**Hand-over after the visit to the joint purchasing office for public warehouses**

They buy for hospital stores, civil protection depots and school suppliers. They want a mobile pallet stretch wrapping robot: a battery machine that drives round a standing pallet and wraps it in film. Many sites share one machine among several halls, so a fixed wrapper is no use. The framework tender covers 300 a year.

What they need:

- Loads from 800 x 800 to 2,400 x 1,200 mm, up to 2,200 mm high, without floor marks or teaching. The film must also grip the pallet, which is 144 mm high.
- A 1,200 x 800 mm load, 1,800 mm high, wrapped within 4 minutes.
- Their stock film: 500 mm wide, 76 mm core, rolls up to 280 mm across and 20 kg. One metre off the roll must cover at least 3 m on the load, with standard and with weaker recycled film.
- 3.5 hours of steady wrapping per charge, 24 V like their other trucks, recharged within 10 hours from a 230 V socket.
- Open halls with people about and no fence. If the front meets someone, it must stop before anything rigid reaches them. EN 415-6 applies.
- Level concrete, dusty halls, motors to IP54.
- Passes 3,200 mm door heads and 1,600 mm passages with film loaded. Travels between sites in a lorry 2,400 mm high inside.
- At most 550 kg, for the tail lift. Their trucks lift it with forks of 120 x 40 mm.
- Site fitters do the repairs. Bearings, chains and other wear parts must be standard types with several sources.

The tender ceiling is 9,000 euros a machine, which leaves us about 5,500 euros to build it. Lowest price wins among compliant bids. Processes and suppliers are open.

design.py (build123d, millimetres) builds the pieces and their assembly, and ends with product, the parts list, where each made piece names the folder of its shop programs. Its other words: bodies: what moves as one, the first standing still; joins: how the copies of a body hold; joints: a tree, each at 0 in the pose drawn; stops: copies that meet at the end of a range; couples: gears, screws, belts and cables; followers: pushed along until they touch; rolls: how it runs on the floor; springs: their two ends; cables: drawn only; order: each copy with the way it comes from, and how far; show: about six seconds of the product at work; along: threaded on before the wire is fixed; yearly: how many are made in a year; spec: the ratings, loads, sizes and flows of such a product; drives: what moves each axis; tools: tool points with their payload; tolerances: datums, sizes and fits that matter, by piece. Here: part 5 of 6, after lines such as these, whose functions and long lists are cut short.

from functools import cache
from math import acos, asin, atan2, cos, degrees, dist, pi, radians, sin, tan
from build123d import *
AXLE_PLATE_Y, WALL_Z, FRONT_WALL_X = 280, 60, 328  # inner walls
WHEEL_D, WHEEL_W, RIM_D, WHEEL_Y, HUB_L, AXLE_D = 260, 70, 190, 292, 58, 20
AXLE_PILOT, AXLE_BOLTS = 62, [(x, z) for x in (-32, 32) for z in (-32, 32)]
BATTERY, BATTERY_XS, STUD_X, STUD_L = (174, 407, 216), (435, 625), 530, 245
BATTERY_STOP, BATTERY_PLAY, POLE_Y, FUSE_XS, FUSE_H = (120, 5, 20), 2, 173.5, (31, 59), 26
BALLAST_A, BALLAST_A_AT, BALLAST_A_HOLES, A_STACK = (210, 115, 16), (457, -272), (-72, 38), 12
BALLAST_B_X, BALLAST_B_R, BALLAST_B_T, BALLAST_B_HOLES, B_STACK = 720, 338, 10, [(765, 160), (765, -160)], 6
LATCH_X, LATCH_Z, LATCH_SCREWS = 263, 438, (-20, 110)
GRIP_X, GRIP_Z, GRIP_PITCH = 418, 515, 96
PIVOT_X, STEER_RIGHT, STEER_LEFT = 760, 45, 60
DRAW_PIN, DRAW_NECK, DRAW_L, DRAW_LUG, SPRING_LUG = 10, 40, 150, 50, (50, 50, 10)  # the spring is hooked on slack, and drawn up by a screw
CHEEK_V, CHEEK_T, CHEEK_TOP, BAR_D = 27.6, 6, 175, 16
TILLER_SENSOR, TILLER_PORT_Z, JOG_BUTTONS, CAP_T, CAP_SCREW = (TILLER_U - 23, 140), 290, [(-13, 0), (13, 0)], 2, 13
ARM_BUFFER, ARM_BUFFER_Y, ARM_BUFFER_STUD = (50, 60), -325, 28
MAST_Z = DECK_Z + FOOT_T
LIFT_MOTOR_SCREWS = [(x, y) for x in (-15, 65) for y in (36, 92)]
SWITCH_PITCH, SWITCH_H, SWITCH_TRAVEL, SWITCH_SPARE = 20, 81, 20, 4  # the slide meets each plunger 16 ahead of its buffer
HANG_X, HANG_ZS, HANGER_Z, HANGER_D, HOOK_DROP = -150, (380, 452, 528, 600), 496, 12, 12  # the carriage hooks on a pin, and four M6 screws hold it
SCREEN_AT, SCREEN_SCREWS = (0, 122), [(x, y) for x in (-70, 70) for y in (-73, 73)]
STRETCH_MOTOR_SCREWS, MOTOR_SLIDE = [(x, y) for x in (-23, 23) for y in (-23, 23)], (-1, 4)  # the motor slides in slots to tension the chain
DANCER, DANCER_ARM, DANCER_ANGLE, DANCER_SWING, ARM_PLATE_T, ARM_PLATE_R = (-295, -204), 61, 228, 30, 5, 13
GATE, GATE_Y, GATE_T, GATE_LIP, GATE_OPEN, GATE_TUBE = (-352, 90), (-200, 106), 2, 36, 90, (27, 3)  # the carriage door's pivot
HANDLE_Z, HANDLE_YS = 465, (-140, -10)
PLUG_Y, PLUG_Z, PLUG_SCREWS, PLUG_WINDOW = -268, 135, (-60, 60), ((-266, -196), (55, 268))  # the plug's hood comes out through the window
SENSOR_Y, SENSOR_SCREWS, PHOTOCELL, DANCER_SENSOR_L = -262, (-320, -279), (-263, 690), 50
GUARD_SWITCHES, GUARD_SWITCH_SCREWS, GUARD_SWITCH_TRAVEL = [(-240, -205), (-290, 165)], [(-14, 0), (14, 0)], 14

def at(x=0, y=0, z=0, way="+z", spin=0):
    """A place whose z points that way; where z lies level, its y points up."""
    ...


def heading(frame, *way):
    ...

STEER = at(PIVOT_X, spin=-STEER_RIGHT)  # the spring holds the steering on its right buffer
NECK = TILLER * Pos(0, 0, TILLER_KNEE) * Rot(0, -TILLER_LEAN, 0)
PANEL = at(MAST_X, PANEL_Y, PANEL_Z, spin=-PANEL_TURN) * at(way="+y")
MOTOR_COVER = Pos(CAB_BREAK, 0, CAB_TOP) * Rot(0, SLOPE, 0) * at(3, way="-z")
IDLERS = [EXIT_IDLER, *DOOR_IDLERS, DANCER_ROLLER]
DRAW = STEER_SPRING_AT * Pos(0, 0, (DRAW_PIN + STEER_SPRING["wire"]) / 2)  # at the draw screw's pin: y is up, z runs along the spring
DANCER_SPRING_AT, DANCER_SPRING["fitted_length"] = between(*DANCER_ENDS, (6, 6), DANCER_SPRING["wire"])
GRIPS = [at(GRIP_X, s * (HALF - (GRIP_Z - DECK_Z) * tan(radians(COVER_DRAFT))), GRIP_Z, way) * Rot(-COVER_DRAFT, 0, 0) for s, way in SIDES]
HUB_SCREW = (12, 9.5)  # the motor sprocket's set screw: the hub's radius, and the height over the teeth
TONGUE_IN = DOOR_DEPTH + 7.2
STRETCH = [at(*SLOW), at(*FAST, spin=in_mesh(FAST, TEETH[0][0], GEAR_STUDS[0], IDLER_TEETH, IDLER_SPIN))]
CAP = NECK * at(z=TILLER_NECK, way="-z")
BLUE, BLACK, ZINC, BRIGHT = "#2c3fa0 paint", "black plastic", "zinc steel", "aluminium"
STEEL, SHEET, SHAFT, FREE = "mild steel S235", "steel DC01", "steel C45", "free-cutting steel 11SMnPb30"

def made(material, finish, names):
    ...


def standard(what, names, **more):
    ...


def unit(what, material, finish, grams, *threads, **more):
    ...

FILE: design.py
def thread(d, start, end, male=False, pitch=None):
    return {"male": male, "d": d, "pitch": pitch or {3: 0.5, 4: 0.7, 5: 0.8, 6: 1, 8: 1.25, 10: 1.5, 12: 1.75, 16: 2}[d], "from": list(start), "to": list(end)}


def tapped(d, points, z0, z1, male=False, pitch=None):
    return [thread(d, (x, y, z0), (x, y, z1), male, pitch) for x, y in points]


AXIS = [(0, 0)]
M22 = tapped(22, AXIS, 0, -14, True, 1.5)
SWITCH_THREADS = tapped(5, [(s * SWITCH_PITCH / 2, 0) for s in (1, -1)], 0, 14)
TRANSAXLE = "geared DC motor 24 V 500 W, 38 N m at the axle of its 26:1 differential transaxle, suppressed, IP54, with spring brake 8 N m, release lever and switch with two opening contacts"
LIFT_MOTOR = "geared DC motor 24 V 340 W 1750 rpm, worm 75:1, suppressed, IP54, with spring brake 2 N m and encoder"
STRETCH_DRIVE = "geared DC motor 24 V 280 W 3000 rpm, 15:1, suppressed, IP54"
REAR_WHEEL, FRONT_WHEEL, FEELER_WHEEL = "drive wheel 260 x 70, rubber on aluminium, steel bush with keyed bore 20", "polyurethane wheel 150 x 50 for 6204 bearings", "pneumatic wheel 3.50-7, steel hub with plain bore 25"
HINGE, LATCH, BOLT = "cabinet hinge with 110 degree stop", "quarter-turn swing handle latch", "sprung door bolt 16 x 8 with a ramp"
BEACON, SCREEN, ISOLATOR = "LED beacon with buzzer 24 V 3 W", "7 inch touch screen 24 V 5 W", "battery isolator switch 24 V 100 A"
LIMIT_SWITCH = "limit switch with sprung plunger 24 V 5 A"
WIRE_SWITCH = "taut wire safety switch 24 V 5 A with tensioner, two contacts that open on slack and on pull"
PLATE_SWITCH = "safety limit switch with sprung plunger 24 V 5 A, two opening contacts"
THRUST_25, THRUST_17 = "needle thrust bearing AXK 2542 with washers", "needle thrust bearing AXK 1730 with washers"

pieces = {
    **made(STEEL, BLUE, "Deck, Left skirt, Right skirt, Nose band, Rear fork tube, Front fork tube, Rear wall, Front wall, Axle plate, Sleeve plate, Buffer bracket, Hinge lug, Spring lug, Spring pin, "
           "Cover peg, Battery stud, Battery stop, Steering floor, Steering band, Stop plate, Floor rib, Stop bar, Arm foot, Arm beam, Arm riser, Arm pad, Tiller post, Tiller neck, Tiller cap, "
           "Stop pad, Tiller lug, Cable duct, Door tube, Tiller grip, Feeler arm, Mast left, Mast right, Mast foot, Mast knuckle, Fixing seat, Carrier plate, Mast top, Slide blade, Chain anchor, Carrier arm, Carriage frame, "
           "Carriage base, Carriage lug, Carriage tie, Upper plate, Latch keeper"),
    **made("structural steel S355", BLUE, "Steering pivot, Slide axle, Stop post"),
    **made(SHEET, BLUE, "Mast side cover, Panel box, Control panel, Left cabinet, Right cabinet, Cabinet wall, Inlet plate, Left door, Right door, Motor cover, Carriage hood, "
           "Carriage door, Exit guard, Side plate"),
    **made(SHEET, "#1c1d20 paint", "Nip guard"),
    **made("aluminium 5052-H32", BLUE, "Safety plate"),
    **made(STEEL, "dark grey paint", "Ballast A, Ballast B"),
    **made(STEEL, ZINC, "Battery strap, End washer, Gear washer, Bumper clamp, Bumper bracket, Idler bridge, Tension block, Chain clamp, Chain comb, Clamp bar, Latch tongue, Dancer shaft, Dancer arm, Dancer cam, "
           "Dancer stub, Dancer bar, Nut plate, Sensor bracket, Brake disc, Roller tube"),
    **made("structural steel S355", ZINC, "Roller plug"),
    **made("galvanised steel DX51D", ZINC, "Wiring plate, Charger plate"),
    **made(SHAFT, ZINC, "Axle shaft, Axle seat, Pivot sleeve, Pivot collar, Front axle, Tiller pin, Sprocket shaft, Reel spindle, Lower journal, Upper journal, Gear stud"),
    **made(SHAFT, "blackened steel", "Feeler shaft, Friction seat, Gear 80, Gear 77, Pinion 20, Pinion 23, Idler gear"),
    **made(FREE, ZINC, "Wheel collar, Pillar, Gear spacer, Long idler pin, Short idler pin, Adjusting ring, Plate guide, Spring post"),
    **made("aluminium 6061-T6", BRIGHT, "Tiller block, Bearing seat"),
    **made("aluminium 6061-T6", BLUE, "Feeler head"),
    **made("aluminium 6063-T6", BRIGHT, "Guide rail, Idler"),
    **made("acetal (POM)", "white plastic", "Guide roller, Dancer bush, Door bush"),
    **made("PA6", "#55585e plastic", "Lower reel ring, Upper reel ring"),
    **made("phenolic laminate", "#5a3a22 plastic", "Friction lining"),
    **made("rubber NBR", "black rubber", "Roller sleeve, Steering buffer, Tiller buffer, Dancer buffer"),
    **made("spring steel", "#1c1d20 paint", "Bumper"),
    **made("ABS", "#cfd0dc plastic", "Battery cover, Cover cleat"),
    **made("spring steel", ZINC, "Steering spring, Tiller spring, Dancer spring, Reel spring"),
    **made("FR4", "green", "Relay board"),
    "Tiller cheek": {"folder": "tiller_cheek", "material": STEEL, "finish": BLUE,
                     "threads": [thread(12, (*TILLER_SENSOR, 0), (*TILLER_SENSOR, CHEEK_T), pitch=1)]},

    "Transaxle": unit(TRANSAXLE, "aluminium A380", "dark grey paint", 14000, *tapped(8, AXLE_BOLTS, AXLE_PLATE_Y, AXLE_PLATE_Y - 14)),
    "Transaxle shaft": unit(TRANSAXLE, SHAFT, "steel", 400, *tapped(8, AXIS, WHEEL_Y + HUB_L - 1, WHEEL_Y + HUB_L - 23)),
    "Transaxle sleeve": unit(TRANSAXLE, SHAFT, "steel", 330),
    "Lift gearmotor": unit(LIFT_MOTOR, "aluminium A380", "dark grey paint", 9800, *tapped(8, LIFT_MOTOR_SCREWS, MAST_Z, MAST_Z + 20)),
    "Lift gearmotor shaft": unit(LIFT_MOTOR, SHAFT, "steel", 360, *tapped(8, AXIS, 23.5, 3.5)),
    "Stretch gearmotor": unit(STRETCH_DRIVE, "aluminium A380", "black paint", 5000, *tapped(6, STRETCH_MOTOR_SCREWS, 0, -16)),
    "Stretch gearmotor shaft": unit(STRETCH_DRIVE, SHAFT, "steel", 105, *tapped(6, AXIS, 15.5, 0.5)),
    "Rear hub": unit(REAR_WHEEL, "aluminium A356", "#dcdcdc paint", 1900),
    "Rear hub bush": unit(REAR_WHEEL, SHAFT, "steel", 320),
    "Rear tyre": unit(REAR_WHEEL, "rubber NR", "#5d6672 rubber", 1900),
    "Front hub": unit(FRONT_WHEEL, "cast iron", "grey paint", 1700),
    "Front tyre": unit(FRONT_WHEEL, "TPU", "#4a4a48 rubber", 300),
    "Feeler hub": unit(FEELER_WHEEL, SHEET, "#d92b45 paint", 1100),
    "Feeler tyre": unit(FEELER_WHEEL, "rubber NR", "#33373d rubber", 1400),
    "Lift sprocket": unit("sprocket 08B-1, 17 hardened teeth, keyed bore 20", SHAFT, "blackened steel", 310),
    "Idler sprocket": unit("idler sprocket 08B-1, 17 hardened teeth, for a 6002 bearing", SHAFT, "blackened steel", 170),
    "Roller sprocket": unit("sprocket 06B-1, 23 hardened teeth, keyed bore 15", SHAFT, "blackened steel", 250),
    "Motor sprocket": unit("sprocket 06B-1, 12 hardened teeth, keyed bore 12", SHAFT, "blackened steel", 60,
                           thread(5, (0, *HUB_SCREW), (0, 6, HUB_SCREW[1]))),
    "Lift chain": unit("roller chain 08B-1, 12.7 mm pitch", SHAFT, "blackened steel", 3000),
    "Stretch chain": unit("roller chain 06B-1, 9.525 mm pitch", SHAFT, "blackened steel", 150),
    "Carrier end link": unit("end link of a cable carrier 15 x 38, R55", "PA6", BLACK, 15),
    "Battery": unit("sealed lead-acid battery 12 V 120 Ah", "ABS", "#3a3d42 plastic", 43000,
                    *tapped(8, [(0, POLE_Y), (0, -POLE_Y)], BATTERY[2], BATTERY[2] - 13)),
    "Battery fuse block": unit("battery terminal fuse block 58 V, with fuses of 80 A and 20 A", "copper", BLACK, 130),
    "Battery lug": unit("cable lug 16 mm2, M8", "copper", "#c9ccd1 paint", 14),
    "Earth lug": unit("toothed earth ring terminal M6", "brass C260", "brass", 1.3),
    "Charger": unit("battery charger 110 to 230 V in, 24 V 15 A out, with mains fuse, earth terminal and drive inhibit contact", "aluminium 6063-T6", BRIGHT, 2800),
    "Mains inlet": unit("mains inlet with cap and shrouded terminals, 250 V 10 A, two poles and earth", "PA6-GF30 V0", BLACK, 35, *M22),
    "Motor driver": unit("PWM DC motor driver 24 V 50 A, reversing, with soft start, current limit and an enable input for each direction", "aluminium 6063-T6", "black paint", 350),
    "PLC": unit("PLC 24 V 8 W, 14 inputs and 10 outputs", "PC-ABS V0", "#4b545c plastic", 450),
    "Expansion module": unit("PLC input and output module 24 V 2 W", "PC-ABS V0", "#4b545c plastic", 180),
    "Analogue module": unit("PLC analogue module 24 V 2 W", "PC-ABS V0", "#4b545c plastic", 180),
    "Main breaker": unit("DC circuit breaker 63 A, two poles", "PA6-GF30 V0", "white plastic", 240),
    "Control breaker": unit("DC circuit breaker 6 A", "PA6-GF30 V0", "white plastic", 120),
    "Safety relay": unit("safety relay 24 V 2 W, two channels, monitored reset, three outputs of 6 A", "PA6 V0", "#e6c21a plastic", 190),
    "Contactor": unit("DC contactor 80 A with mirror contact, suppressed coil 24 V 5 W", "PA6-GF30 V0", BLACK, 450),
    "Branch fuses": unit("fuse holder 10 x 38, three poles, with DC fuses of 32 A, 16 A and 20 A", "PA6 V0", "white plastic", 200),
    "Terminal block": unit("terminal block 76 A, 5 ways", "PA6 V0", "grey plastic", 100),
    "DIN rail": unit("DIN rail TS35 x 250", SHEET, ZINC, 80),
    "Battery isolator": unit(ISOLATOR, "PA6-GF30 V0", "#f58a1f plastic", 180, *M22),
    "Isolator knob": unit(ISOLATOR, "PA6-GF30 V0", "#d8261c plastic", 20),
    "Beacon": unit(BEACON, "ABS", "white plastic", 220, *M22),
    "Beacon lens": unit(BEACON, "PC", "#d2203c plastic", 40),
    "Touch screen": unit(SCREEN, "PC-ABS", "#e6e4f0 plastic", 600, *tapped(3, SCREEN_SCREWS, 0, 5.5)),
    "Screen glass": unit(SCREEN, "glass", "white plastic", 30),
    "Battery gauge": unit("battery gauge 24 V", "ABS", "white plastic", 40, *M22),
    "Reset button": unit("push button 22 mm, 24 V 3 A", "PA6", "#d8405a plastic", 45, *M22),
    "Start button": unit("push button with lamp 22 mm, 24 V 3 A", "PA6", "#35b59a plastic", 45, *M22),
    "Power switch": unit("selector switch 22 mm, 24 V 3 A, two contacts", "PA6", BLACK, 50, *M22),
    "Emergency stop button": unit("emergency stop button 22 mm, two opening contacts, 24 V 6 A", "PA6", "#d2203c plastic", 70, *M22),
    "Panel key switch": unit("key switch 22 mm, three positions, spring return from the left, five contacts, 24 V 3 A", "zinc", "chrome", 60, *M22),
    "Jog button": unit("hold-to-run push button 16 mm, 24 V 2 A", "PA6", BLACK, 10, *tapped(16, AXIS, 0, -12, True, 1)),
    "Jog button nut": unit("fixing nut M16 x 1", "zinc", ZINC, 3, *tapped(16, AXIS, 0, 4, False, 1)),
    "Ring nut": unit("fixing nut M22 x 1.5", "zinc", ZINC, 8, *tapped(22, AXIS, 0, 5, False, 1.5)),
    "Corner sensor": unit("inductive proximity sensor M12, 24 V, flush, range 4 mm", "brass C360", "chrome", 40, *tapped(12, AXIS, 1, 72, True, 1)),
    "Tiller sensor": unit("inductive proximity sensor M12, 24 V, flush, range 4 mm", "brass C360", "chrome", 28, *tapped(12, AXIS, 0, 42, True, 1)),
    "Dancer sensor": unit("analogue inductive position sensor M12, 24 V, 0 to 10 V, range 6 mm", "brass C360", "chrome", 28, *tapped(12, AXIS, 1, DANCER_SENSOR_L - 8, True, 1)),
    "Height photocell": unit("diffuse photocell M18, 24 V", "PBT-GF30", "#c9707a plastic", 40, *tapped(18, AXIS, 1, 58, True, 1)),
    "Photocell nut": unit("sensor nut M18 x 1", "brass C360", "chrome", 8, *tapped(18, AXIS, 0, 4, False, 1)),
    "Lift limit switch": unit(LIMIT_SWITCH, "zinc", "#30608f paint", 135, *SWITCH_THREADS),
    "Switch plunger": unit(LIMIT_SWITCH, "stainless steel 304", "steel", 18),
    "Bumper switch": unit(WIRE_SWITCH, "zinc", "#30608f paint", 150, *tapped(5, [(s * SWITCH_PITCH / 2, 0) for s in (1, -1)], 0, 12)),
    "Bumper switch rod": unit(WIRE_SWITCH, "stainless steel 304", "steel", 50),
    "Plate switch": unit(PLATE_SWITCH, "PBT-GF30", "#30608f plastic", 60, *tapped(5, GUARD_SWITCH_SCREWS, 0, 14)),
    "Plate switch plunger": unit(PLATE_SWITCH, "stainless steel 304", "steel", 20),
    "Door switch": unit("inductive safety door switch 24 V 1 A, 8 mm range", "PBT-GF30", "#c0281e plastic", 25, *tapped(4, [(0, -11), (0, 11)], 0, 10)),
    **{name: unit(f"heavy duty plug and socket, {pins}", "aluminium A380", "#b4bcc0 paint", 420, *tapped(5, [(0, y) for y in PLUG_SCREWS], 0, 12))
       for name, pins in (("Carriage plug", "16 pins, 16 A"), ("Mast plug", "4 pins of 40 A and 48 of 10 A"))},
    "Board post": unit("hexagon spacer M3 x 10, male and female", "brass C360", "brass", 2, *tapped(3, AXIS, 0, -5, True), *tapped(3, AXIS, 10, 3)),
    "Cabinet grommet": unit("grommet 40 for 1.5 mm sheet", "rubber EPDM", "black rubber", 6),
    "Deck grommet": unit("grommet 40 for 6 mm plate", "rubber EPDM", "black rubber", 8),
    "Wall grommet": unit("grommet 40 for 4 mm plate", "rubber EPDM", "black rubber", 7),
    "Mast grommet": unit("grommet 40 for 2.5 mm sheet", "rubber EPDM", "black rubber", 6),
    "Upper plate grommet": unit("grommet 18 for 8 mm plate", "rubber EPDM", "black rubber", 3),
    **{name: unit("grommet 18 for 3 mm sheet", "rubber EPDM", "black rubber", 2) for name in ("Sensor grommet", "Tiller grommet")},
    "Buffer": unit("polyurethane buffer 30 x 60, 95 Shore A, with bonded washer", "TPU", "black rubber", 45),
    "Arm buffer": unit("rubber buffer 50 x 60, 57 Shore A, with bonded plate and stud M10 x 28", "rubber NR", "black rubber", 180,
                       *tapped(10, AXIS, 0, -ARM_BUFFER_STUD, True)),
    "Dancer stop": unit("grooved pin ISO 8740 8 x 28", FREE, "steel", 11),
    **{name: unit("grooved pin ISO 8740 12 x 30", FREE, "steel", 26) for name in ("Door stop", "Buffer pin")},
    "Hanger pin": unit("grooved pin ISO 8740 12 x 20", FREE, "steel", 17),
    "Tiller spring pin": unit("grooved pin ISO 8740 8 x 20", FREE, "steel", 8),
    "Weld nut": unit("square weld nut DIN 928 M12", STEEL, BLUE, 18, *tapped(12, AXIS, 0, 9.5)),
    "Draw screw": unit("fork end with a stud M10 x 150", SHAFT, ZINC, 190, *tapped(10, AXIS, -DRAW_NECK, -DRAW_NECK - DRAW_L, True)),
    "Bracket washer": unit("large washer ISO 7093 M6", STEEL, "blackened steel", 3),
    "Cable clip": unit("rubber-lined P-clip for a 12 mm cable", SHEET, ZINC, 6),
    "Bundle clip": unit("rubber-lined P-clip for a 10 mm cable", SHEET, ZINC, 5),
    "Jog cable clip": unit("rubber-lined P-clip for a 5 mm cable", SHEET, ZINC, 4),
    "Loom clip": unit("edge clip for a 25 mm loom, for 4 mm plate", "PA6", BLACK, 3),
    "Lifting eye": unit("eye bolt DIN 580 M16", SHAFT, ZINC, 280, *tapped(16, AXIS, 0, -27, True)),
    "Feeler knob": unit("star knob 60 with stud M12 x 55", "bakelite", BLACK, 95, *tapped(12, AXIS, 0, -55, True)),
    "Battery knob": unit("star knob 60 with M12 bush", "bakelite", BLACK, 60, *tapped(12, AXIS, 0, 28)),
    "Clamp handle": unit("clamping lever 45 with stud M6", "zinc", "chrome", 35, *tapped(6, AXIS, 0, -24, True)),
    "Cover grip": unit("recessed pull 116 x 42", "ABS", BLACK, 35, *tapped(5, [(s * GRIP_PITCH / 2, 0) for s in (1, -1)], 0, 11)),
    "Door handle": unit("bow handle, 130 between holes", "aluminium 6063-T6", BRIGHT, 110,
                        *tapped(6, [(s * (HANDLE_YS[1] - HANDLE_YS[0]) / 2, 0) for s in (1, -1)], 0, 14)),
    "Left hinge pin leaf": unit(HINGE + ", left hand", "zinc", BLUE, 28),
    "Left hinge door leaf": unit(HINGE + ", left hand", "zinc", BLUE, 22),
    "Hinge pin leaf": unit(HINGE + ", right hand", "zinc", BLUE, 28),
    "Hinge door leaf": unit(HINGE + ", right hand", "zinc", BLUE, 22),
    "Door latch": unit(LATCH, "PA6-GF30", BLACK, 85, *tapped(5, [(0, z) for z in LATCH_SCREWS], 0, 8.5)),
    "Latch spindle": unit(LATCH, "zinc", "chrome", 45, *tapped(5, AXIS, 0.2 - TONGUE_IN, 12 - TONGUE_IN)),
    "Door bolt case": unit(BOLT, "zinc", BLACK, 110),
    "Door bolt": unit(BOLT, "stainless steel 304", "steel", 80),
    "Pivot bearing inner": unit("ball bearing 6905ZZ", "bearing steel 100Cr6", "steel", 14),
    "Pivot bearing outer": unit("ball bearing 6905ZZ", "bearing steel 100Cr6", "steel", 28),
    **{name: unit(what, "bearing steel 100Cr6", "steel", grams) for name, what, grams in (
        ("Pivot thrust cage", THRUST_25, 12), ("Pivot thrust race", THRUST_25, 10), ("Reel thrust cage", THRUST_17, 6), ("Reel thrust race", THRUST_17, 5),
        ("Tiller thrust washer", "thrust washer 15 x 28 x 2", 6))},
    **{name: unit(what, "spring steel", "blackened steel", grams) for name, what, grams in (
        ("Axle circlip", "circlip DIN 472 42", 6), ("Sprocket circlip", "circlip DIN 472 32", 3), ("Front circlip", "circlip DIN 471 20", 2),
        ("Pin circlip", "circlip DIN 471 15", 1),
        ("Roller circlip", "circlip DIN 471 16", 1), ("Feeler circlip", "circlip DIN 471 25", 3))},
    **{name: unit(what, SHAFT, "steel", grams) for name, what, grams in (
        ("Axle key", "key DIN 6885 A 6 x 6 x 56", 15), ("Wheel key", "key DIN 6885 A 6 x 6 x 50", 14), ("Gear key", "key DIN 6885 A 5 x 5 x 50", 10),
        ("Pivot washer", "support washer 25 x 42", 7), ("Feeler washer", "support washer 25 x 37 x 2", 9))},

    **standard("BEARING 6004", "Axle bearing inner, Axle bearing outer"),
    **standard("BEARING 6204", "Front bearing inner, Front bearing outer"),
    **standard("BEARING 6002", "Sprocket bearing inner, Sprocket bearing outer, Gear bearing inner, Gear bearing outer"),
    **standard("BEARING 6203", "Roller bearing inner, Roller bearing outer"),
    **standard("BEARING 6201", "Idler bearing inner, Idler bearing outer"),
    **standard("BEARING 6005", "Reel bearing inner, Reel bearing outer"),
    **standard("ISO4017 M8x20", "Transaxle bolt with thread lock, Axle seat bolt with thread lock, End screw with thread lock"),
    **standard("ISO4017 M8x12", "Terminal bolt"),
    **standard("ISO4017 M10x16", "Arm bolt"),
    **standard("ISO4017 M10x35", "Draw bolt"),
    **standard("ISO4017 M10x65", "Tension screw"),
    **standard("ISO4017 M10x80", "Short ballast bolt"),
    **standard("ISO4017 M10x100", "Head bolt"),
    **standard("ISO4017 M10x220", "Long ballast bolt"),
    **standard("ISO4017 M12x220", "Mast hinge bolt"),
    **standard("ISO4762 M5x25", "Chain clamp screw"),
    **standard("ISO4762 M6x8", "Earth screw"),
    **standard("ISO4762 M6x10", "Cabinet screw"),
    **standard("ISO4762 M6x20", "Carriage screw"),
    **standard("ISO4762 M6x30", "Cam post"),
    **standard("ISO4762 M8x16", "Sleeve screw"),
    **standard("ISO4762 M8x25", "Top buffer screw"),
    **standard("ISO4762 M8x20", "Buffer screw"),
    **standard("ISO4762 M8x90", "Block screw"),
    **standard("ISO4762 M12x35", "Mast screw"),
    **standard("ISO7380 M3x6", "Screen screw, Board screw"),
    **standard("ISO7380 M4x8", "Panel screw, DIN rail screw, Unit screw, Door bolt screw, Tiller cap screw"),
    **standard("ISO7380 M4x10", "Hood screw", finish=ZINC),
    **standard("ISO7380 M4x16", "Door switch screw"),
    **standard("ISO7380 M5x6", "Short clip screw"),
    **standard("ISO7380 M5x8", "Carrier screw, Latch screw, Motor cover screw, Plate screw, Side cover screw"),
    **standard("ISO7380 M5x10", "Side plate screw", finish=ZINC),
    **standard("ISO7380 M5x10", "Cable clip screw"),
    **standard("ISO7380 M5x12", "Grip screw, Upper switch screw, Sensor bracket screw, Plug screw"),
    **standard("ISO7380 M6x10", "Panel box screw"),
    **standard("ISO7380 M6x10", "Rail screw", finish=ZINC),
    **standard("ISO7380 M6x12", "Bracket screw", finish="blackened steel"),
    **standard("ISO7380 M6x12", "Idler screw, Handle screw"),
    **standard("ISO7380 M6x12", "Top screw, Bumper screw", finish=ZINC),
    **standard("ISO7380 M6x16", "Tiller screw", finish=ZINC),
    **standard("ISO7380 M6x16", "Gear screw with thread lock"),
    **standard("ISO7380 M6x20", "Stretch motor screw"),
    **standard("ISO7380 M8x10", "Bridge screw", finish=ZINC),
    **standard("ISO10642 M4x12", "Guide screw with thread lock"),
    **standard("ISO10642 M4x16", "Disc screw"),
    **standard("ISO10642 M5x16", "Bumper switch screw"),
    **standard("ISO10642 M5x20", "Lower switch screw, Seat screw, Plate switch screw"),
    **standard("ISO10642 M6x20", "Pillar screw, Tie screw, Spring post screw"),
    **standard("ISO10642 M8x25", "Lift motor screw"),
    **standard("ISO10642 M8x35", "Spindle screw with thread lock"),
    **standard("ISO4026 M5x6", "Sprocket set screw"),
    **standard("ISO4026 M5x16", "Cam set screw"),
    **standard("ISO4026 M6x8", "Ring set screw"),
    **standard("ISO4026 M8x12", "Axle set screw"),
    **standard("TAPPING 4.2x9.5", "Hinge screw"),
    **standard("STUD M6x12", "Earth stud", finish=BLUE),
    **standard("CLINCH M3", "Board post nut"),
    **standard("CLINCH M4", "Panel nut, Wiring plate nut, Charger plate nut, Door bolt nut, Tiller cap nut"),
    **standard("CLINCH M5", "Side cover nut, Motor cover nut, Frame nut"),
    **standard("CLINCH M6", "Panel box nut, Top nut, Bracket nut"),
    **standard("ISO4032 M6", "Post nut, Earth nut"),
    **standard("ISO4032 M8", "Top buffer nut"),
    **standard("ISO4032 M10", "Tension nut, Draw nut"),
    **standard("ISO7040 M10", "Head nut, Ballast nut, Draw bolt nut"),
    **standard("ISO7040 M12", "Mast nut"),
    **standard("ISO4032 M16", "Eye nut"),
    **standard("ISO4035 M12x1", "Sensor nut"),
    **standard("ISO4035 M24x1.5", "Pivot nut with thread lock"),
    **standard("ISO7089 M6", "Cabinet washer, Stretch motor washer"),
    **standard("ISO7089 M8", "Axle seat washer"),
    **standard("STANDOFF M5x12", "Plate standoff"),
}


def copies(text):
    """"Deck, Pillar-2, Idler-4..6" as the names of those copies."""
    names = []
    for word in text.split(", "):
        name, _, numbers = word.rpartition("-") if "-" in word else (word, "", "1")
        first, _, last = numbers.partition("..")
        names += [f"{name}-{i}" for i in range(int(first), int(last or first) + 1)]
    return names


UP, DOWN, AHEAD, BEHIND, LEFT, RIGHT = (0, 0, 1), (0, 0, -1), (1, 0, 0), (-1, 0, 0), (0, 1, 0), (0, -1, 0)
U, V, MINUS_U, MINUS_V = (heading(STEER, *way) for way in (AHEAD, LEFT, BEHIND, RIGHT))
OUT, IN = heading(PANEL, *UP), heading(PANEL, *DOWN)
PULL, SLACK = heading(DRAW, *DOWN), heading(DRAW, *UP)


def put(text, *moves):
    """One step of the order; moves are a way and its travel, from the place outward, as often as needed."""
    step = {"put": [text] if text[0] == "@" else copies(text)}
    if len(moves) == 2:
        return {**step, "from": list(moves[0]), "travel": moves[1]}
    return {**step, "path": [[v * travel for v in way] for way, travel in zip(moves[::2], moves[1::2])]} if moves else step


def fit(text, how):
    return {"put": copies(text), "in_place": how}


def clip(text, way, travel=8):
    return put(text, way, travel)


def group(name, steps, *moves):
    """Built aside, then put in."""
    return [{"group": name, "steps": steps}, put("@" + name, *moves)]


def bearing(name, i):
    return f"{name} bearing inner-{i}, {name} bearing outer-{i}"


def idler(i, *moves):
    pin, n = ("Long idler pin", 2) if i == 1 else ("Short idler pin", 2 * i - 2)
    return group(f"idler {i}", [put(f"Idler-{i}"), put(bearing("Idler", 2 * i - 1), DOWN, 20), put(bearing("Idler", 2 * i), UP, 20),
                                put(f"{pin}-{n - 1}", DOWN, 20), put(f"{pin}-{n}", UP, 20)], *moves)


def stretch_roller(i):
    return group(f"stretch roller {i}", [
        put(f"Roller tube-{i}"), put(f"Roller plug-{2 * i - 1}", DOWN, 20), put(f"Roller plug-{2 * i}", UP, 20), put(f"Lower journal-{i}", DOWN, 30),
        put(f"Upper journal-{i}", UP, 30), put(f"Roller sleeve-{i}", UP, 660),
        put(bearing("Roller", 2 * i - 1), DOWN, 20), put(bearing("Roller", 2 * i), UP, 110),
        put(f"Gear key-{i}", heading(STRETCH[i - 1], *AHEAD), 15)], UP, 700)


def front_wheel_steps(i, way, back):
    return [put(f"Wheel collar-{i}", way, 122, UP, 200),
            *group(f"front wheel {i}", [put(f"Front hub-{i}, Front tyre-{i}"), put(bearing("Front", 2 * i - 1), back, 20),
                                        put(bearing("Front", 2 * i), way, 20)], way, 58, DOWN, 160),
            clip(f"Front circlip-{i}", way)]

def cabinet(i, side, way, back, welded, *fittings):
    four = f"{4 * i - 3}..{4 * i}"
    return [*group(f"{side.lower()} cabinet",
                   [put(f"{side} cabinet"), put(f"Cabinet wall-{i}", back, 20), put(f"Latch keeper-{i}", way, 20), *welded, put(f"Plate standoff-{four}", back, 20),
                    put(f"Cabinet grommet-{2 * i - 1}..{2 * i}", way, 220), *fittings], way, 300),
            put(f"Cabinet washer-{four}", UP, 10), put(f"Cabinet screw-{four}", UP, 15)]


def earth_point(i, out, *inward):
    return [put(f"Earth stud-{i}", out, 20), put(f"Earth lug-{i + 1}", *inward), put(f"Earth nut-{i}", *inward)]


def cabinet_door(i, side, way, back, hinges, *fittings):
    return [*group(f"{side.lower()} door",
                   [put(f"{side} door"), put(f"Door latch-{i}, Latch spindle-{i}", way, 40), put(f"Latch screw-{2 * i - 1}..{2 * i}", back, 15),
                    put(f"Latch tongue-{i}", back, 15), put(f"Latch screw-{4 + i}", back, 15), *fittings], BEHIND, 20, way, 60),
            *[put(f"{hinges} pin leaf-{k}, {hinges} door leaf-{k}", BEHIND, 20) for k in (1, 2)],
            put(f"Hinge screw-{4 * i - 3}..{4 * i}, Hinge screw-{4 * i + 5}..{4 * i + 8}", BEHIND, 15)]


chassis_steps = [
    put("Deck"), put("Weld nut-1..3", DOWN, 20), put("Rear fork tube, Front fork tube", DOWN, 80), put("Rear wall", DOWN, 240), put("Axle plate-1..2", DOWN, 240),
    put("Left skirt", LEFT, 30), put("Right skirt", RIGHT, 30),
    put("Nose band", AHEAD, 380), put("Sleeve plate", DOWN, 60), put("Stop post", DOWN, 130),
    put("Front wall", DOWN, 220), put("Spring lug, Buffer bracket", DOWN, 160),
    put("Hinge lug-1..2", BEHIND, 30), put("Cover peg-1..3, Battery stud, Battery stop-1..8", UP, 30)]
axle_steps = [
    put("Axle shaft"), put(bearing("Axle", 1), LEFT, 90), put(bearing("Axle", 2), RIGHT, 80), put("Axle key, Wheel key-2", AHEAD, 15),
    put("Axle seat", RIGHT, 150), clip("Axle circlip-1", LEFT, 80), clip("Axle circlip-2", RIGHT, 70)]
steering_steps = [
    put("Steering floor"), put("Steering pivot", UP, 20), put("Steering band", MINUS_U, 350), put("Tiller cheek-1..2", UP, 180),
    put("Floor rib", UP, 100), put("Stop bar-1..2", V, 80), put("Stop plate", UP, 180),
    put("Spring pin, Stop pad", UP, 20), put("Arm foot", UP, 100), put("Arm beam", UP, 30), put("Arm riser", UP, 20), put("Arm pad", UP, 20),
    put("Tiller spring", MINUS_U, 20, UP, 150), put("Tiller pin-2", V, 85, UP, 200), clip("Pin circlip-3", V), clip("Pin circlip-4", MINUS_V),
    put("Tiller sensor", V, 20), put("Sensor nut-5", V, 50), put("Jog cable clip, Bundle clip-1", V, 80, UP, 150), put("Short clip screw-1..2", V, 80, UP, 150),
    put("Front axle", V, 182, UP, 280), put("Axle set screw", MINUS_U, 60, UP, 250), *front_wheel_steps(1, V, MINUS_V), *front_wheel_steps(2, MINUS_V, V),
    put("Bumper", U, 450), put("Bumper clamp-1..2", U, 80, UP, 260), put("Bumper screw-1..4", V, 25), put("Bumper screw-5..8", MINUS_V, 25),
    *group("bumper bracket", [put("Bumper bracket"), put("Bracket nut-1..2", MINUS_U, 40)], UP, 100),
    put("Bracket washer-1..2", U, 10), put("Bracket screw-1..2", U, 20),
    *[put(f"Bumper switch-{i}, Bumper switch rod-{i}", UP, 5, way, 60, UP, 150) for i, way in ((1, V), (2, MINUS_V))], put("Bumper switch screw-1..4", DOWN, 25),
    put("Pivot thrust cage, Pivot thrust race", UP, 140), put("Pivot collar", UP, 140)]
cap_steps = [
    put("Tiller cap"), put("Tiller cap nut-1", heading(CAP, *BEHIND), 15), put("Tiller cap nut-2", heading(CAP, *AHEAD), 15),
    put("Jog button-1..2", heading(CAP, *DOWN), 35), put("Jog button nut-1..2", heading(CAP, *UP), 35)]
tiller_steps = [
    put("Tiller post"), put("Tiller neck", UP, 40), put("Tiller lug-1..2", MINUS_U, 20), put("Tiller grip-1", V, 20), put("Tiller grip-2", MINUS_V, 20),
    put("Tiller block", DOWN, 220), put("Tiller screw-1..3", U, 25), put("Tiller grommet, Tiller buffer", MINUS_U, 20),
    *group("tiller cap", cap_steps, heading(NECK, *UP), 35), put("Tiller cap screw-1", heading(CAP, *AHEAD), 15), put("Tiller cap screw-2", heading(CAP, *BEHIND), 15)]
draw_steps = [put("Draw screw"), put("Draw nut-1", PULL, 160), put("Steering spring", SLACK, 30), put("Draw bolt", UP, 40), put("Draw bolt nut", DOWN, 25)]
feeler_steps = [
    put("Feeler arm"), put("Feeler head", DOWN, 60), put("Head bolt", AHEAD, 100), put("Head nut", BEHIND, 25),
    *group("feeler wheel", [put("Feeler shaft"), clip("Feeler circlip-2", DOWN, 90), put("Feeler washer-2", DOWN, 90),
                            put("Feeler hub, Feeler tyre", DOWN, 100), put("Feeler washer", DOWN, 20),
                            clip("Feeler circlip", DOWN), clip("Feeler circlip-3", UP, 270)], DOWN, 190),
    clip("Feeler circlip-4", UP, 140), put("Clamp handle", RIGHT, 30), put("Feeler knob", UP, 40)]
slide_steps = [
    put("Slide blade"), put("Slide axle-1..2", LEFT, 140), put("Chain anchor", AHEAD, 20), put("Carrier arm", RIGHT, 20),
    put("Cable duct", BEHIND, 60), put("Hanger pin", RIGHT, 20),
    put("Guide roller-1, Guide roller-3", LEFT, 30),
    put("Guide roller-2, Guide roller-4", RIGHT, 30), clip("Roller circlip-1, Roller circlip-3", LEFT), clip("Roller circlip-2, Roller circlip-4", RIGHT),
    put("Carrier end link", AHEAD, 30), put("Carrier screw-1..2", AHEAD, 35)]
tension_steps = [
    put("Tension block"), put("Sprocket shaft", RIGHT, 35), clip("Pin circlip-6", LEFT),
    *group("idler sprocket", [put("Idler sprocket"), put(bearing("Sprocket", 1), RIGHT, 20), clip("Sprocket circlip", RIGHT)], RIGHT, 25),
    clip("Pin circlip-5", RIGHT),
    put("Idler bridge", AHEAD, 80), put("Nut plate", AHEAD, 10), put("Block screw-1..2", BEHIND, 100), put("Tension nut", BEHIND, 60),
    put("Tension screw", UP, 90)]
panel_steps = [
    put("Control panel"), put("Touch screen, Screen glass", OUT, 50), put("Screen screw-1..4", IN, 15),
    put("Battery gauge, Reset button, Power switch, Start button, Emergency stop button, Panel key switch", OUT, 60), put("Ring nut-1..6", IN, 55)]
top_steps = [
    put("Mast top"), put("Top nut-1..2", RIGHT, 20), put("Top nut-3..4", LEFT, 20), put("Top nut-5..6", BEHIND, 20), put("Lifting eye", UP, 40),
    put("Eye nut", DOWN, 40), put("Beacon, Beacon lens", UP, 30), put("Ring nut-7", DOWN, 30), put("Buffer-2", DOWN, 40), put("Top buffer screw", DOWN, 90),
    put("Top buffer nut", UP, 20), put("Lift limit switch-2, Switch plunger-2", DOWN, 40), put("Upper switch screw-1..2", UP, 20)]
mast_steps = [
    put("Mast left"), put("Side cover nut-1..6", AHEAD, 10, RIGHT, 100), put("Panel box nut-1..4", RIGHT, 150), put("Fixing seat-1..3", RIGHT, 280),
    *group("mast right", [put("Mast right"), put("Side cover nut-7..12", AHEAD, 10, LEFT, 100)], RIGHT, 150),
    put("Carrier plate", BEHIND, 30, UP, 1250), put("Mast foot", DOWN, 20), put("Mast knuckle", BEHIND, 20),
    put("Loom clip-1..3", BEHIND, 270),
    put("Guide rail-1..2", UP, 2450), put("Rail screw-1..5", LEFT, 20), put("Rail screw-6..10", RIGHT, 20), put("Buffer-1", BEHIND, 80),
    put("Buffer screw", UP, 80),
    put("Lift limit switch, Switch plunger", UP, 15, BEHIND, 110), put("Lower switch screw-1..2", DOWN, 30),
    *group("lift drive", [put("Lift gearmotor, Lift gearmotor shaft"), put("Lift sprocket", RIGHT, 35), put("End washer-3", RIGHT, 10),
                          put("End screw with thread lock-3", RIGHT, 30)], AHEAD, 230),
    put("Lift motor screw-1..4", DOWN, 35), *group("slide", slide_steps, UP, 2400),
    put("Carrier end link-2", BEHIND, 30, UP, 1250), put("Carrier screw-3..4", BEHIND, 250),
    *group("chain tensioner", tension_steps, UP, 420), put("Bridge screw-1..2", LEFT, 20), put("Bridge screw-3..4", RIGHT, 20),
    fit("Lift chain", "wound"),
    *group("chain clamp", [put("Chain clamp"), put("Chain comb, Clamp bar-1..2", BEHIND, 30)], AHEAD, 13, RIGHT, 34.5, DOWN, 70, AHEAD, 220),
    put("Chain clamp screw-1..4", BEHIND, 40),
    *group("mast top", top_steps, UP, 120), put("Top screw-1..2", LEFT, 20), put("Top screw-3..4", RIGHT, 20), put("Top screw-5..6", AHEAD, 20),
    put("Mast side cover-1", BEHIND, 80), put("Mast side cover-2", BEHIND, 10, RIGHT, 130),
    put("Side cover screw-1..12", BEHIND, 15), put("Mast grommet", LEFT, 20),
    *group("panel box", [put("Panel box"), put("Panel nut-1..2", BEHIND, 20), put("Panel nut-3..4", AHEAD, 20)], LEFT, 30),
    put("Panel box screw-1..4", LEFT, 20),
    *group("control panel", panel_steps, LEFT, 140), put("Panel screw-1..2", AHEAD, 15), put("Panel screw-3..4", BEHIND, 15)]
wiring_steps = [
    put("Wiring plate"), put("Wiring plate nut-1..10, Board post nut-1..4", RIGHT, 10), put("DIN rail-1..2, Motor driver-1..3", LEFT, 20),
    put("DIN rail screw-1..4, Unit screw-1..6, Board post-1..4", LEFT, 20),
    put("PLC, Expansion module, Analogue module, Safety relay, Main breaker, Control breaker, Contactor-1..2, Branch fuses, Terminal block", LEFT, 30),
    put("Relay board", LEFT, 20), put("Board screw-1..4", LEFT, 15)]
gate_steps = [
    put("Carriage door"), put("Door tube", AHEAD, 60), put("Door bolt nut-1..2", AHEAD, 20), put("Exit guard", AHEAD, 5, RIGHT, 50),
    put("Door handle", BEHIND, 20), put("Handle screw-1..2", AHEAD, 20),
    *idler(2, AHEAD, 60), *idler(3, AHEAD, 60), *idler(4, AHEAD, 60), put("Idler screw-1, Idler screw-3, Idler screw-5, Door bush-1", DOWN, 20),
    put("Idler screw-2, Idler screw-4, Idler screw-6, Door bush-2", UP, 20)]
dancer_steps = [
    put("Dancer bar"), put("Dancer arm-1", DOWN, 20), put("Dancer arm-2", UP, 20), put("Dancer stub", DOWN, 20), put("Dancer shaft", UP, 20),
    *idler(5, heading(at(spin=DANCER_ANGLE), *AHEAD), 50), put("Idler screw-7", DOWN, 20), put("Idler screw-8", UP, 20)]
idler_gear_steps = [
    put("Idler gear"), put(bearing("Gear", 1), UP, 20), clip("Sprocket circlip-2", UP), put("Gear stud", DOWN, 30), clip("Pin circlip-7", UP)]
upper_steps = [
    put("Upper plate"), put("Upper plate grommet, Spring post", UP, 20), put("Bearing seat-3..4, Dancer bush-2, Door switch, Spring post screw", DOWN, 25),
    put("Seat screw-7..12, Door switch screw-1..2, Dancer stop", UP, 30),
    put("Stretch gearmotor, Stretch gearmotor shaft", DOWN, 50), put("Stretch motor washer-1..4", UP, 10), put("Stretch motor screw-1..4", UP, 30),
    *group("idler gear", idler_gear_steps, UP, 30), put("Gear washer-3", DOWN, 20), put("Gear screw with thread lock-3", DOWN, 25)]
reel_steps = [
    put("Friction seat", UP, 20), put("Reel spindle", UP, 80), put("Spindle screw with thread lock", DOWN, 40), put("Friction lining", UP, 440),
    *group("reel hub", [put("Lower reel ring"), put(bearing("Reel", 1), DOWN, 20), put("Brake disc", DOWN, 10), put("Disc screw-1..3", DOWN, 25)], UP, 440),
    put("Reel thrust race, Reel thrust cage", UP, 350), put("Reel spring", UP, 350), put("Adjusting ring-1", UP, 320),
    put("Adjusting ring-2", UP, 100), put("Upper reel ring-1", UP, 90),
    put("Upper reel ring-2", UP, 60), put("Adjusting ring-3", UP, 30), put("Ring set screw-1..3", AHEAD, 20)]
carriage_steps = [
    put("Carriage base"), put("Carriage frame", UP, 20), put("Carriage lug", AHEAD, 20), put("Carriage tie", UP, 30),
    put("Frame nut-1..3", RIGHT, 20), put("Frame nut-4", BEHIND, 20), put("Cable clip-1", RIGHT, 20), put("Cable clip screw-1", RIGHT, 20),
    put("Cable clip-2", AHEAD, 20), put("Cable clip screw-2", AHEAD, 20),
    put("Plate guide-1..4", UP, 30, BEHIND, 220), put("Carriage plug", BEHIND, 200), put("Plug screw-1..2", AHEAD, 20),
    *[put(f"Plate switch-{i}, Plate switch plunger-{i}", UP, 620) for i in (1, 2)], put("Plate switch screw-1..4", DOWN, 30),
    put("Bearing seat-1..2, Dancer bush, Door stop-1..2, Buffer pin, Pillar-1..3", UP, 620), put("Dancer buffer", UP, 620),
    put("Seat screw-1..6, Pillar screw-1..3", DOWN, 30),
    *stretch_roller(1), *stretch_roller(2), *group("dancer", dancer_steps, UP, 700),
    {"group": "carriage door", "steps": gate_steps}, {**put("@carriage door", UP, 700), "turn": {"at": [*GATE, 0], "axis": list(DOWN), "angle": 60}},
    put("Door bolt case, Door bolt", UP, 12, BEHIND, 40), put("Door bolt screw-1..2", BEHIND, 20), *idler(1, UP, 620), put("Pillar screw-4", DOWN, 30),
    *group("upper plate", upper_steps, UP, 400), put("Pillar screw-5..8, Tie screw-1..2", UP, 30),
    put("Roller sprocket, Motor sprocket, Gear spacer", UP, 90), put("Sprocket set screw", LEFT, 20), fit("Stretch chain", "wound"),
    put("Gear 80, Pinion 20", UP, 70), put("Gear 77, Pinion 23", UP, 30), put("Gear washer-1..2", UP, 10), put("Gear screw with thread lock-1..2", UP, 25),
    put("Dancer cam", UP, 80), put("Cam set screw", LEFT, 20), put("Post nut", UP, 60),
    put("Dancer spring", heading(DANCER_SPRING_AT, *DOWN), 2, UP, 90), put("Cam post", UP, 70),
    *group("sensors", [put("Sensor bracket"), put("Sensor grommet", RIGHT, 60), put("Dancer sensor, Height photocell", RIGHT, 90),
                       put("Sensor nut-3, Photocell nut-1", LEFT, 50), put("Sensor nut-4, Photocell nut-2", RIGHT, 60)], UP, 100),
    put("Sensor bracket screw-1..2", UP, 90),
    put("Carriage hood", UP, 130), put("Hood screw-1..2", RIGHT, 20), put("Hood screw-3..4", LEFT, 20),
    put("Nip guard", LEFT, 45, AHEAD, 180), put("Side plate", LEFT, 20), put("Side plate screw-1..3", LEFT, 20), *reel_steps,
    put("Safety plate", DOWN, 20), put("Guide screw with thread lock-1..4", DOWN, 20)]
order = [
    *chassis_steps, put("Deck grommet", UP, 20), put("Wall grommet", AHEAD, 20), put("Bundle clip-2", DOWN, 280), put("Short clip screw-3", DOWN, 280),
    *group("transaxle", [put("Transaxle, Transaxle shaft, Transaxle sleeve"), put("Wheel key", BEHIND, 15)], RIGHT, 72, DOWN, 260),
    put("Transaxle bolt with thread lock-1..4", LEFT, 90),
    *group("right axle", axle_steps, RIGHT, 230), put("Axle seat washer-1..4", RIGHT, 70), put("Axle seat bolt with thread lock-1..4", RIGHT, 80),
    put("Rear hub-1, Rear hub bush-1, Rear tyre-1", LEFT, 90), put("Rear hub-2, Rear hub bush-2, Rear tyre-2", RIGHT, 90), put("End washer-1", LEFT, 25),
    put("End washer-2", RIGHT, 25), put("End screw with thread lock-1", LEFT, 30), put("End screw with thread lock-2", RIGHT, 30),
    *group("pivot sleeve", [put("Pivot sleeve"), put(bearing("Pivot", 1), DOWN, 20), put(bearing("Pivot", 2), UP, 20)], DOWN, 120),
    put("Sleeve screw-1..4, Steering buffer", DOWN, 40), put("Arm buffer", AHEAD, 40),
    put("Sensor nut-2", UP, 2, LEFT, 120, DOWN, 230), put("Corner sensor", DOWN, 90), put("Sensor nut", DOWN, 70),
    *[put(f"Ballast A-{i}", UP, 80) for i in range(1, A_STACK + 1)], *[put(f"Ballast B-{i}", UP, 80) for i in range(1, B_STACK + 1)],
    put("Long ballast bolt-1..2, Short ballast bolt-1..2", UP, 240), put("Ballast nut-1..4", DOWN, 290),
    *group("steering spring", draw_steps, SLACK, 142, DOWN, 8, SLACK, 140, DOWN, 220),
    # The spring hangs slack while the steering goes in, and the rear nut then draws it up
    {"group": "steering frame", "steps": steering_steps},
    {**put("@steering frame", DOWN, 340), "aside": {name: [6 * v for v in SLACK] for name in copies("Steering spring, Draw screw, Draw nut, Draw bolt, Draw bolt nut")}},
    put("Pivot collar-2", UP, 60), put("Pivot thrust cage-2, Pivot thrust race-2", UP, 60), put("Pivot washer", UP, 60),
    put("Pivot nut with thread lock", UP, 60),
    put("Draw nut-2", PULL, 135, DOWN, 200),
    *group("mast", mast_steps, UP, 300), put("Mast hinge bolt", LEFT, 240), put("Mast nut", RIGHT, 35), put("Mast screw-1..3", UP, 45),
    *cabinet(1, "Left", LEFT, RIGHT, [], put("Mast plug", RIGHT, 20), put("Plug screw-3..4", LEFT, 20)),
    *cabinet(2, "Right", RIGHT, LEFT, [put("Inlet plate", RIGHT, 110)], put("Mains inlet", RIGHT, 110), put("Ring nut-9", LEFT, 48, AHEAD, 70, RIGHT, 160),
             *earth_point(1, BEHIND, AHEAD, 60, RIGHT, 130)),
    put("Earth lug", UP, 10), put("Earth screw", UP, 15),
    *group("motor cover", [put("Motor cover"), put("Motor cover nut-1..2", LEFT, 20), put("Motor cover nut-3..4", RIGHT, 20),
                           put("Battery isolator, Isolator knob", heading(MOTOR_COVER, *DOWN), 65), put("Ring nut-8", heading(MOTOR_COVER, *UP), 60)],
           AHEAD, 30, UP, 150),
    put("Motor cover screw-1..2", LEFT, 15), put("Motor cover screw-3..4", RIGHT, 15), *group("wiring plate", wiring_steps, LEFT, 220),
    put("Plate screw-1..4", LEFT, 15),
    *group("charger", [put("Charger plate"), put("Charger plate nut-1..4", LEFT, 10), put("Charger", RIGHT, 20), put("Unit screw-7..10", RIGHT, 15)],
           RIGHT, 220), put("Plate screw-5..8", RIGHT, 15),
    *cabinet_door(1, "Left", LEFT, RIGHT, "Left hinge"), *cabinet_door(2, "Right", RIGHT, LEFT, "Hinge", *earth_point(2, RIGHT, LEFT, 25)),
    *group("carriage", carriage_steps, UP, HOOK_DROP, BEHIND, 100), put("Carriage screw-1..4", LEFT, 30),
    put("Battery-1..2", UP, 260), put("Battery strap", UP, 40), put("Battery knob", UP, 40), put("Battery fuse block, Battery lug-1..3", UP, 20),
    put("Terminal bolt-1..4", UP, 20),
    *group("battery cover", [put("Battery cover"), put("Cover cleat-1", RIGHT, 20), put("Cover cleat-2", LEFT, 20),
                             put("Cover grip-1", LEFT, 20), put("Cover grip-2", RIGHT, 20),
                             put("Grip screw-1..2", heading(GRIPS[0], *DOWN), 20),
                             put("Grip screw-3..4", heading(GRIPS[1], *DOWN), 20)], UP, 420),
    *group("tiller", tiller_steps, UP, 22, U, 30, UP, 150), put("Tiller thrust washer-1..2", UP, 90), put("Tiller pin", V, 85), clip("Pin circlip-1", V),
    clip("Pin circlip-2", MINUS_V), put("Tiller spring pin", V, 60),
    *group("feeler", feeler_steps, RIGHT, 150), put("Arm bolt-1..2", UP, 25)]


def within(steps):
    return [name for step in steps for name in (within(step["steps"]) if "group" in step else step["put"]) if name[0] != "@"]


moving = {
    "left wheel": "Transaxle shaft, Wheel key, Rear hub, Rear hub bush, Rear tyre, End washer, End screw with thread lock",
    "right wheel": "Transaxle sleeve, Axle shaft, Axle bearing inner-1..2, Axle key, Wheel key-2, Rear hub-2, Rear hub bush-2, Rear tyre-2, End washer-2, End screw with thread lock-2",
    **{f"{side} front wheel": f"Front hub-{i}, Front tyre-{i}, Front bearing outer-{2 * i - 1}..{2 * i}" for i, side in ((1, "left"), (2, "right"))},
    "tiller": ", ".join([*within(tiller_steps), "Tiller spring pin"]),
    **{f"bumper rod {i}": f"Bumper switch rod-{i}" for i in (1, 2)},
    "feeler shaft": "Feeler shaft, Feeler circlip-1..4, Feeler washer-1..2, Feeler knob",
    "feeler wheel": "Feeler hub, Feeler tyre",
    "lift sprocket": "Lift gearmotor shaft, Lift sprocket, End washer-3, End screw with thread lock-3",
    "idler sprocket": "Idler sprocket, Sprocket bearing outer, Sprocket circlip",
    **{f"guide roller {i}": f"Guide roller-{i}" for i in range(1, 5)},
    "lower plunger": "Switch plunger-1", "upper plunger": "Switch plunger-2",
    "stretch motor": "Stretch gearmotor shaft, Motor sprocket, Sprocket set screw",
    "idler gear": "Idler gear, Gear bearing outer, Sprocket circlip-2",
    "safety plate": "Safety plate, Plate guide-1..4, Guide screw with thread lock-1..4",
    **{f"plate plunger {i}": f"Plate switch plunger-{i}" for i in (1, 2)},
    **{name: f"Roller tube-{i}, Roller plug-{2 * i - 1}..{2 * i}, Lower journal-{i}, Upper journal-{i}, Roller sleeve-{i}, Roller bearing inner-{2 * i - 1}..{2 * i}, Gear key-{i}, Gear washer-{i}, Gear screw with thread lock-{i}, {gears}"
       for i, name, gears in ((1, "slow roller", "Roller sprocket, Gear 80, Gear 77"), (2, "fast roller", "Pinion 20, Pinion 23, Gear spacer"))},
    **{f"idler {i}": f"Idler-{i}, Idler bearing outer-{2 * i - 1}..{2 * i}" for i in range(1, len(IDLERS) + 1)},
    "dancer": "Dancer shaft, Dancer stub, Dancer bar, Dancer arm-1..2, Short idler pin-7..8, Idler bearing inner-9..10, Idler screw-7..8, Dancer cam, Cam set screw, Cam post, Post nut",
    "carriage door": "Carriage door, Door tube, Exit guard, Door handle, Door bolt case, Handle screw-1..2, Door bolt screw-1..2, Door bolt nut-1..2, Short idler pin-1..6, Idler bearing inner-3..8, Idler screw-1..6",
    "door bolt": "Door bolt",
    "reel": "Lower reel ring, Reel bearing outer, Brake disc, Disc screw-1..3, Reel thrust race",
    **{f"upper ring {i}": f"Upper reel ring-{i}" for i in (1, 2)},
    "left door": "Left door, Door latch-1, Latch screw-1..2, Left hinge door leaf-1..2, Hinge screw-9..12",
    "right door": "Right door, Door latch-2, Latch screw-3..4, Hinge door leaf-1..2, Hinge screw-13..16, Earth stud-2, Earth lug-3, Earth nut-2",
    **{f"{side} latch": f"Latch spindle-{i}, Latch tongue-{i}, Latch screw-{4 + i}" for i, side in ((1, "left"), (2, "right"))},
}
moving = {name: copies(text) for name, text in moving.items()}
taken = {name for names in moving.values() for name in names} | set(copies("Pivot thrust race, Pivot collar"))
bodies = {
    "chassis": copies("Deck"),
    "steering": [name for name in within(steering_steps + feeler_steps) if name not in taken]
    + copies("Pivot bearing inner-1..2, Pivot thrust cage-2, Pivot washer, Pivot nut with thread lock, Tiller pin, Tiller thrust washer-1..2, Pin circlip-1..2, Arm bolt-1..2"),
    "carriage": [name for name in within(slide_steps + carriage_steps) if name not in taken] + copies("Chain clamp, Chain comb, Clamp bar-1..2, Chain clamp screw-1..4, Carriage screw-1..4"),
    **moving}


def joined(how, *pairs):
    """Each pair joins one copy to several, or two lists copy by copy."""
    joins = []
    for first, second in pairs:
        a, b = copies(first), copies(second)
        joins += [[x, y, how] for x, y in zip(a * len(b) if len(a) == 1 else a, b)]
    return joins


joins = [
    # MIG welds, before the powder coat or the zinc
    *joined("weld", ("Deck", "Rear fork tube, Front fork tube, Rear wall, Axle plate-1..2, Left skirt, Right skirt, Nose band, Cover peg-1..3, Battery stud, Battery stop-1..8"),
            ("Deck", "Weld nut-1..3, Stop post"), ("Rear wall", "Axle plate-1..2, Hinge lug-1..2"), ("Rear fork tube", "Left skirt, Right skirt, Front wall, Axle plate-1..2, Spring lug"),
            ("Front wall", "Left skirt, Right skirt"), ("Buffer bracket", "Right skirt, Front wall"),
            ("Sleeve plate", "Front fork tube, Nose band, Stop post"),
            ("Steering floor", "Steering pivot, Steering band, Tiller cheek-1..2, Arm foot"), ("Tiller cheek-1", "Stop bar-1..2"),
            ("Tiller cheek-2", "Stop bar-1..2"),
            ("Stop plate", "Steering pivot, Tiller cheek-1..2, Spring pin, Stop pad"), ("Floor rib", "Steering floor, Steering band, Tiller cheek-1..2"),
            ("Arm beam", "Arm foot, Steering band, Arm riser"), ("Arm riser", "Arm pad"),
            ("Tiller neck", "Tiller post, Tiller grip-1..2"), ("Tiller post", "Tiller lug-1..2"), ("Mast left", "Mast right, Fixing seat-1..3, Mast foot"),
            ("Mast right", "Fixing seat-1..3, Mast foot"),
            ("Fixing seat-2", "Carrier plate"), ("Mast foot", "Mast knuckle"), ("Slide blade", "Slide axle-1..2, Chain anchor, Carrier arm, Cable duct"),
            ("Left cabinet", "Cabinet wall-1, Latch keeper-1"), ("Right cabinet", "Cabinet wall-2, Latch keeper-2, Inlet plate"),
            ("Carriage frame", "Carriage base, Carriage lug, Carriage tie"), ("Carriage lug", "Carriage base"), ("Carriage door", "Door tube, Exit guard"),
            ("Roller tube-1", "Roller plug-1..2"), ("Roller tube-2", "Roller plug-3..4"),
            ("Dancer bar", "Dancer arm-1..2"), ("Dancer stub, Dancer shaft", "Dancer arm-1..2"),
            ("Chain clamp", "Chain comb, Clamp bar-1..2")),
    *joined("press", ("Axle shaft", "Axle bearing inner-1..2"), ("Pivot sleeve", "Pivot bearing outer-1..2"),
            ("Front hub-1", "Front bearing outer-1..2"), ("Front hub-2", "Front bearing outer-3..4"),
            ("Roller plug-1..4", "Lower journal-1, Upper journal-1, Lower journal-2, Upper journal-2"), ("Tension block", "Sprocket shaft"),
            ("Idler sprocket", "Sprocket bearing outer"), ("Lower journal-1..2", "Roller bearing inner-1, Roller bearing inner-3"),
            ("Upper journal-1..2", "Roller bearing inner-2, Roller bearing inner-4"),
            *[(f"Idler-{i}", f"Idler bearing outer-{2 * i - 1}..{2 * i}") for i in range(1, len(IDLERS) + 1)], ("Idler gear", "Gear bearing outer"),
            ("Slide blade", "Hanger pin"), ("Tiller spring pin", "Tiller lug-1..2"), ("Tiller cap", "Tiller cap nut-1..2"),
            ("Carriage frame", "Frame nut-1..4"), ("Carriage door", "Door bolt nut-1..2"), ("Right cabinet, Right door", "Earth stud-1..2"),
            ("Carriage base", "Dancer bush-1, Door stop-1..2, Buffer pin"), ("Upper plate", "Dancer bush-2, Dancer stop"), ("Lower reel ring", "Reel bearing outer"),
            ("Cabinet wall-1", "Plate standoff-1..4"), ("Cabinet wall-2", "Plate standoff-5..8"),
            ("Mast left", "Side cover nut-1..6, Panel box nut-1..4"), ("Mast right", "Side cover nut-7..12"),
            ("Motor cover", "Motor cover nut-1..4"), ("Mast top", "Top nut-1..6"), ("Bumper bracket", "Bracket nut-1..2"), ("Panel box", "Panel nut-1..4"),
            ("Wiring plate", "Wiring plate nut-1..10, Board post nut-1..4"), ("Charger plate", "Charger plate nut-1..4")),
    *joined("glue", ("Roller tube-1..2", "Roller sleeve-1..2"), ("Friction seat", "Friction lining"), ("Stop post", "Steering buffer"),
            ("Tiller post", "Tiller buffer"), ("Buffer pin", "Dancer buffer"),
            ("Battery cover", "Cover cleat-1..2"), ("Long idler pin-1", "Idler bearing inner-1"),
            *[(f"Short idler pin-{i}", f"Idler bearing inner-{i + 2}") for i in (1, 3, 5, 7)]),
    *joined("clamp", ("Fixing seat-1..3", "Loom clip-1..3")),
    *joined("snap", ("DIN rail-1", "PLC, Expansion module, Analogue module, Safety relay"),
            ("DIN rail-2", "Main breaker, Control breaker, Contactor-1..2, Branch fuses, Terminal block"),
            ("Axle seat", "Axle circlip-1..2"), ("Front axle", "Front circlip-1..2"), ("Tiller pin-1", "Pin circlip-1..2"), ("Tiller pin-2", "Pin circlip-3..4"),
            ("Sprocket shaft", "Pin circlip-5..6"), ("Gear stud", "Pin circlip-7"), ("Idler sprocket, Idler gear", "Sprocket circlip-1..2"),
            ("Feeler shaft", "Feeler circlip-1..4"), ("Slide axle-1", "Roller circlip-1..2"), ("Slide axle-2", "Roller circlip-3..4")),
    *joined("rests", ("Battery cover", "Left skirt, Right skirt, Nose band"))]


def hinge(name, on, point, axis, swing=None, **more):
    return {"name": name, "type": "hinge", "on": on, "moves": name, "at": list(point), "axis": list(axis), **({"range": list(swing)} if swing else {}), **more}


def slider(name, on, moves, point, travel, start=0, axis=UP, **more):
    return {"name": name, "type": "slide", "on": on, "moves": moves, "at": list(point), "axis": list(axis), "range": [start, start + travel], **more}


def stop(joint, value, pair):
    return {"joint": joint, "at": value, "between": copies(pair)}


STEER_SWING = STEER_RIGHT + STEER_LEFT
PLUNGERS = ("lower plunger", -SWITCH_SPARE), ("upper plunger", 0)  # each has travel to spare when the slide meets its buffer
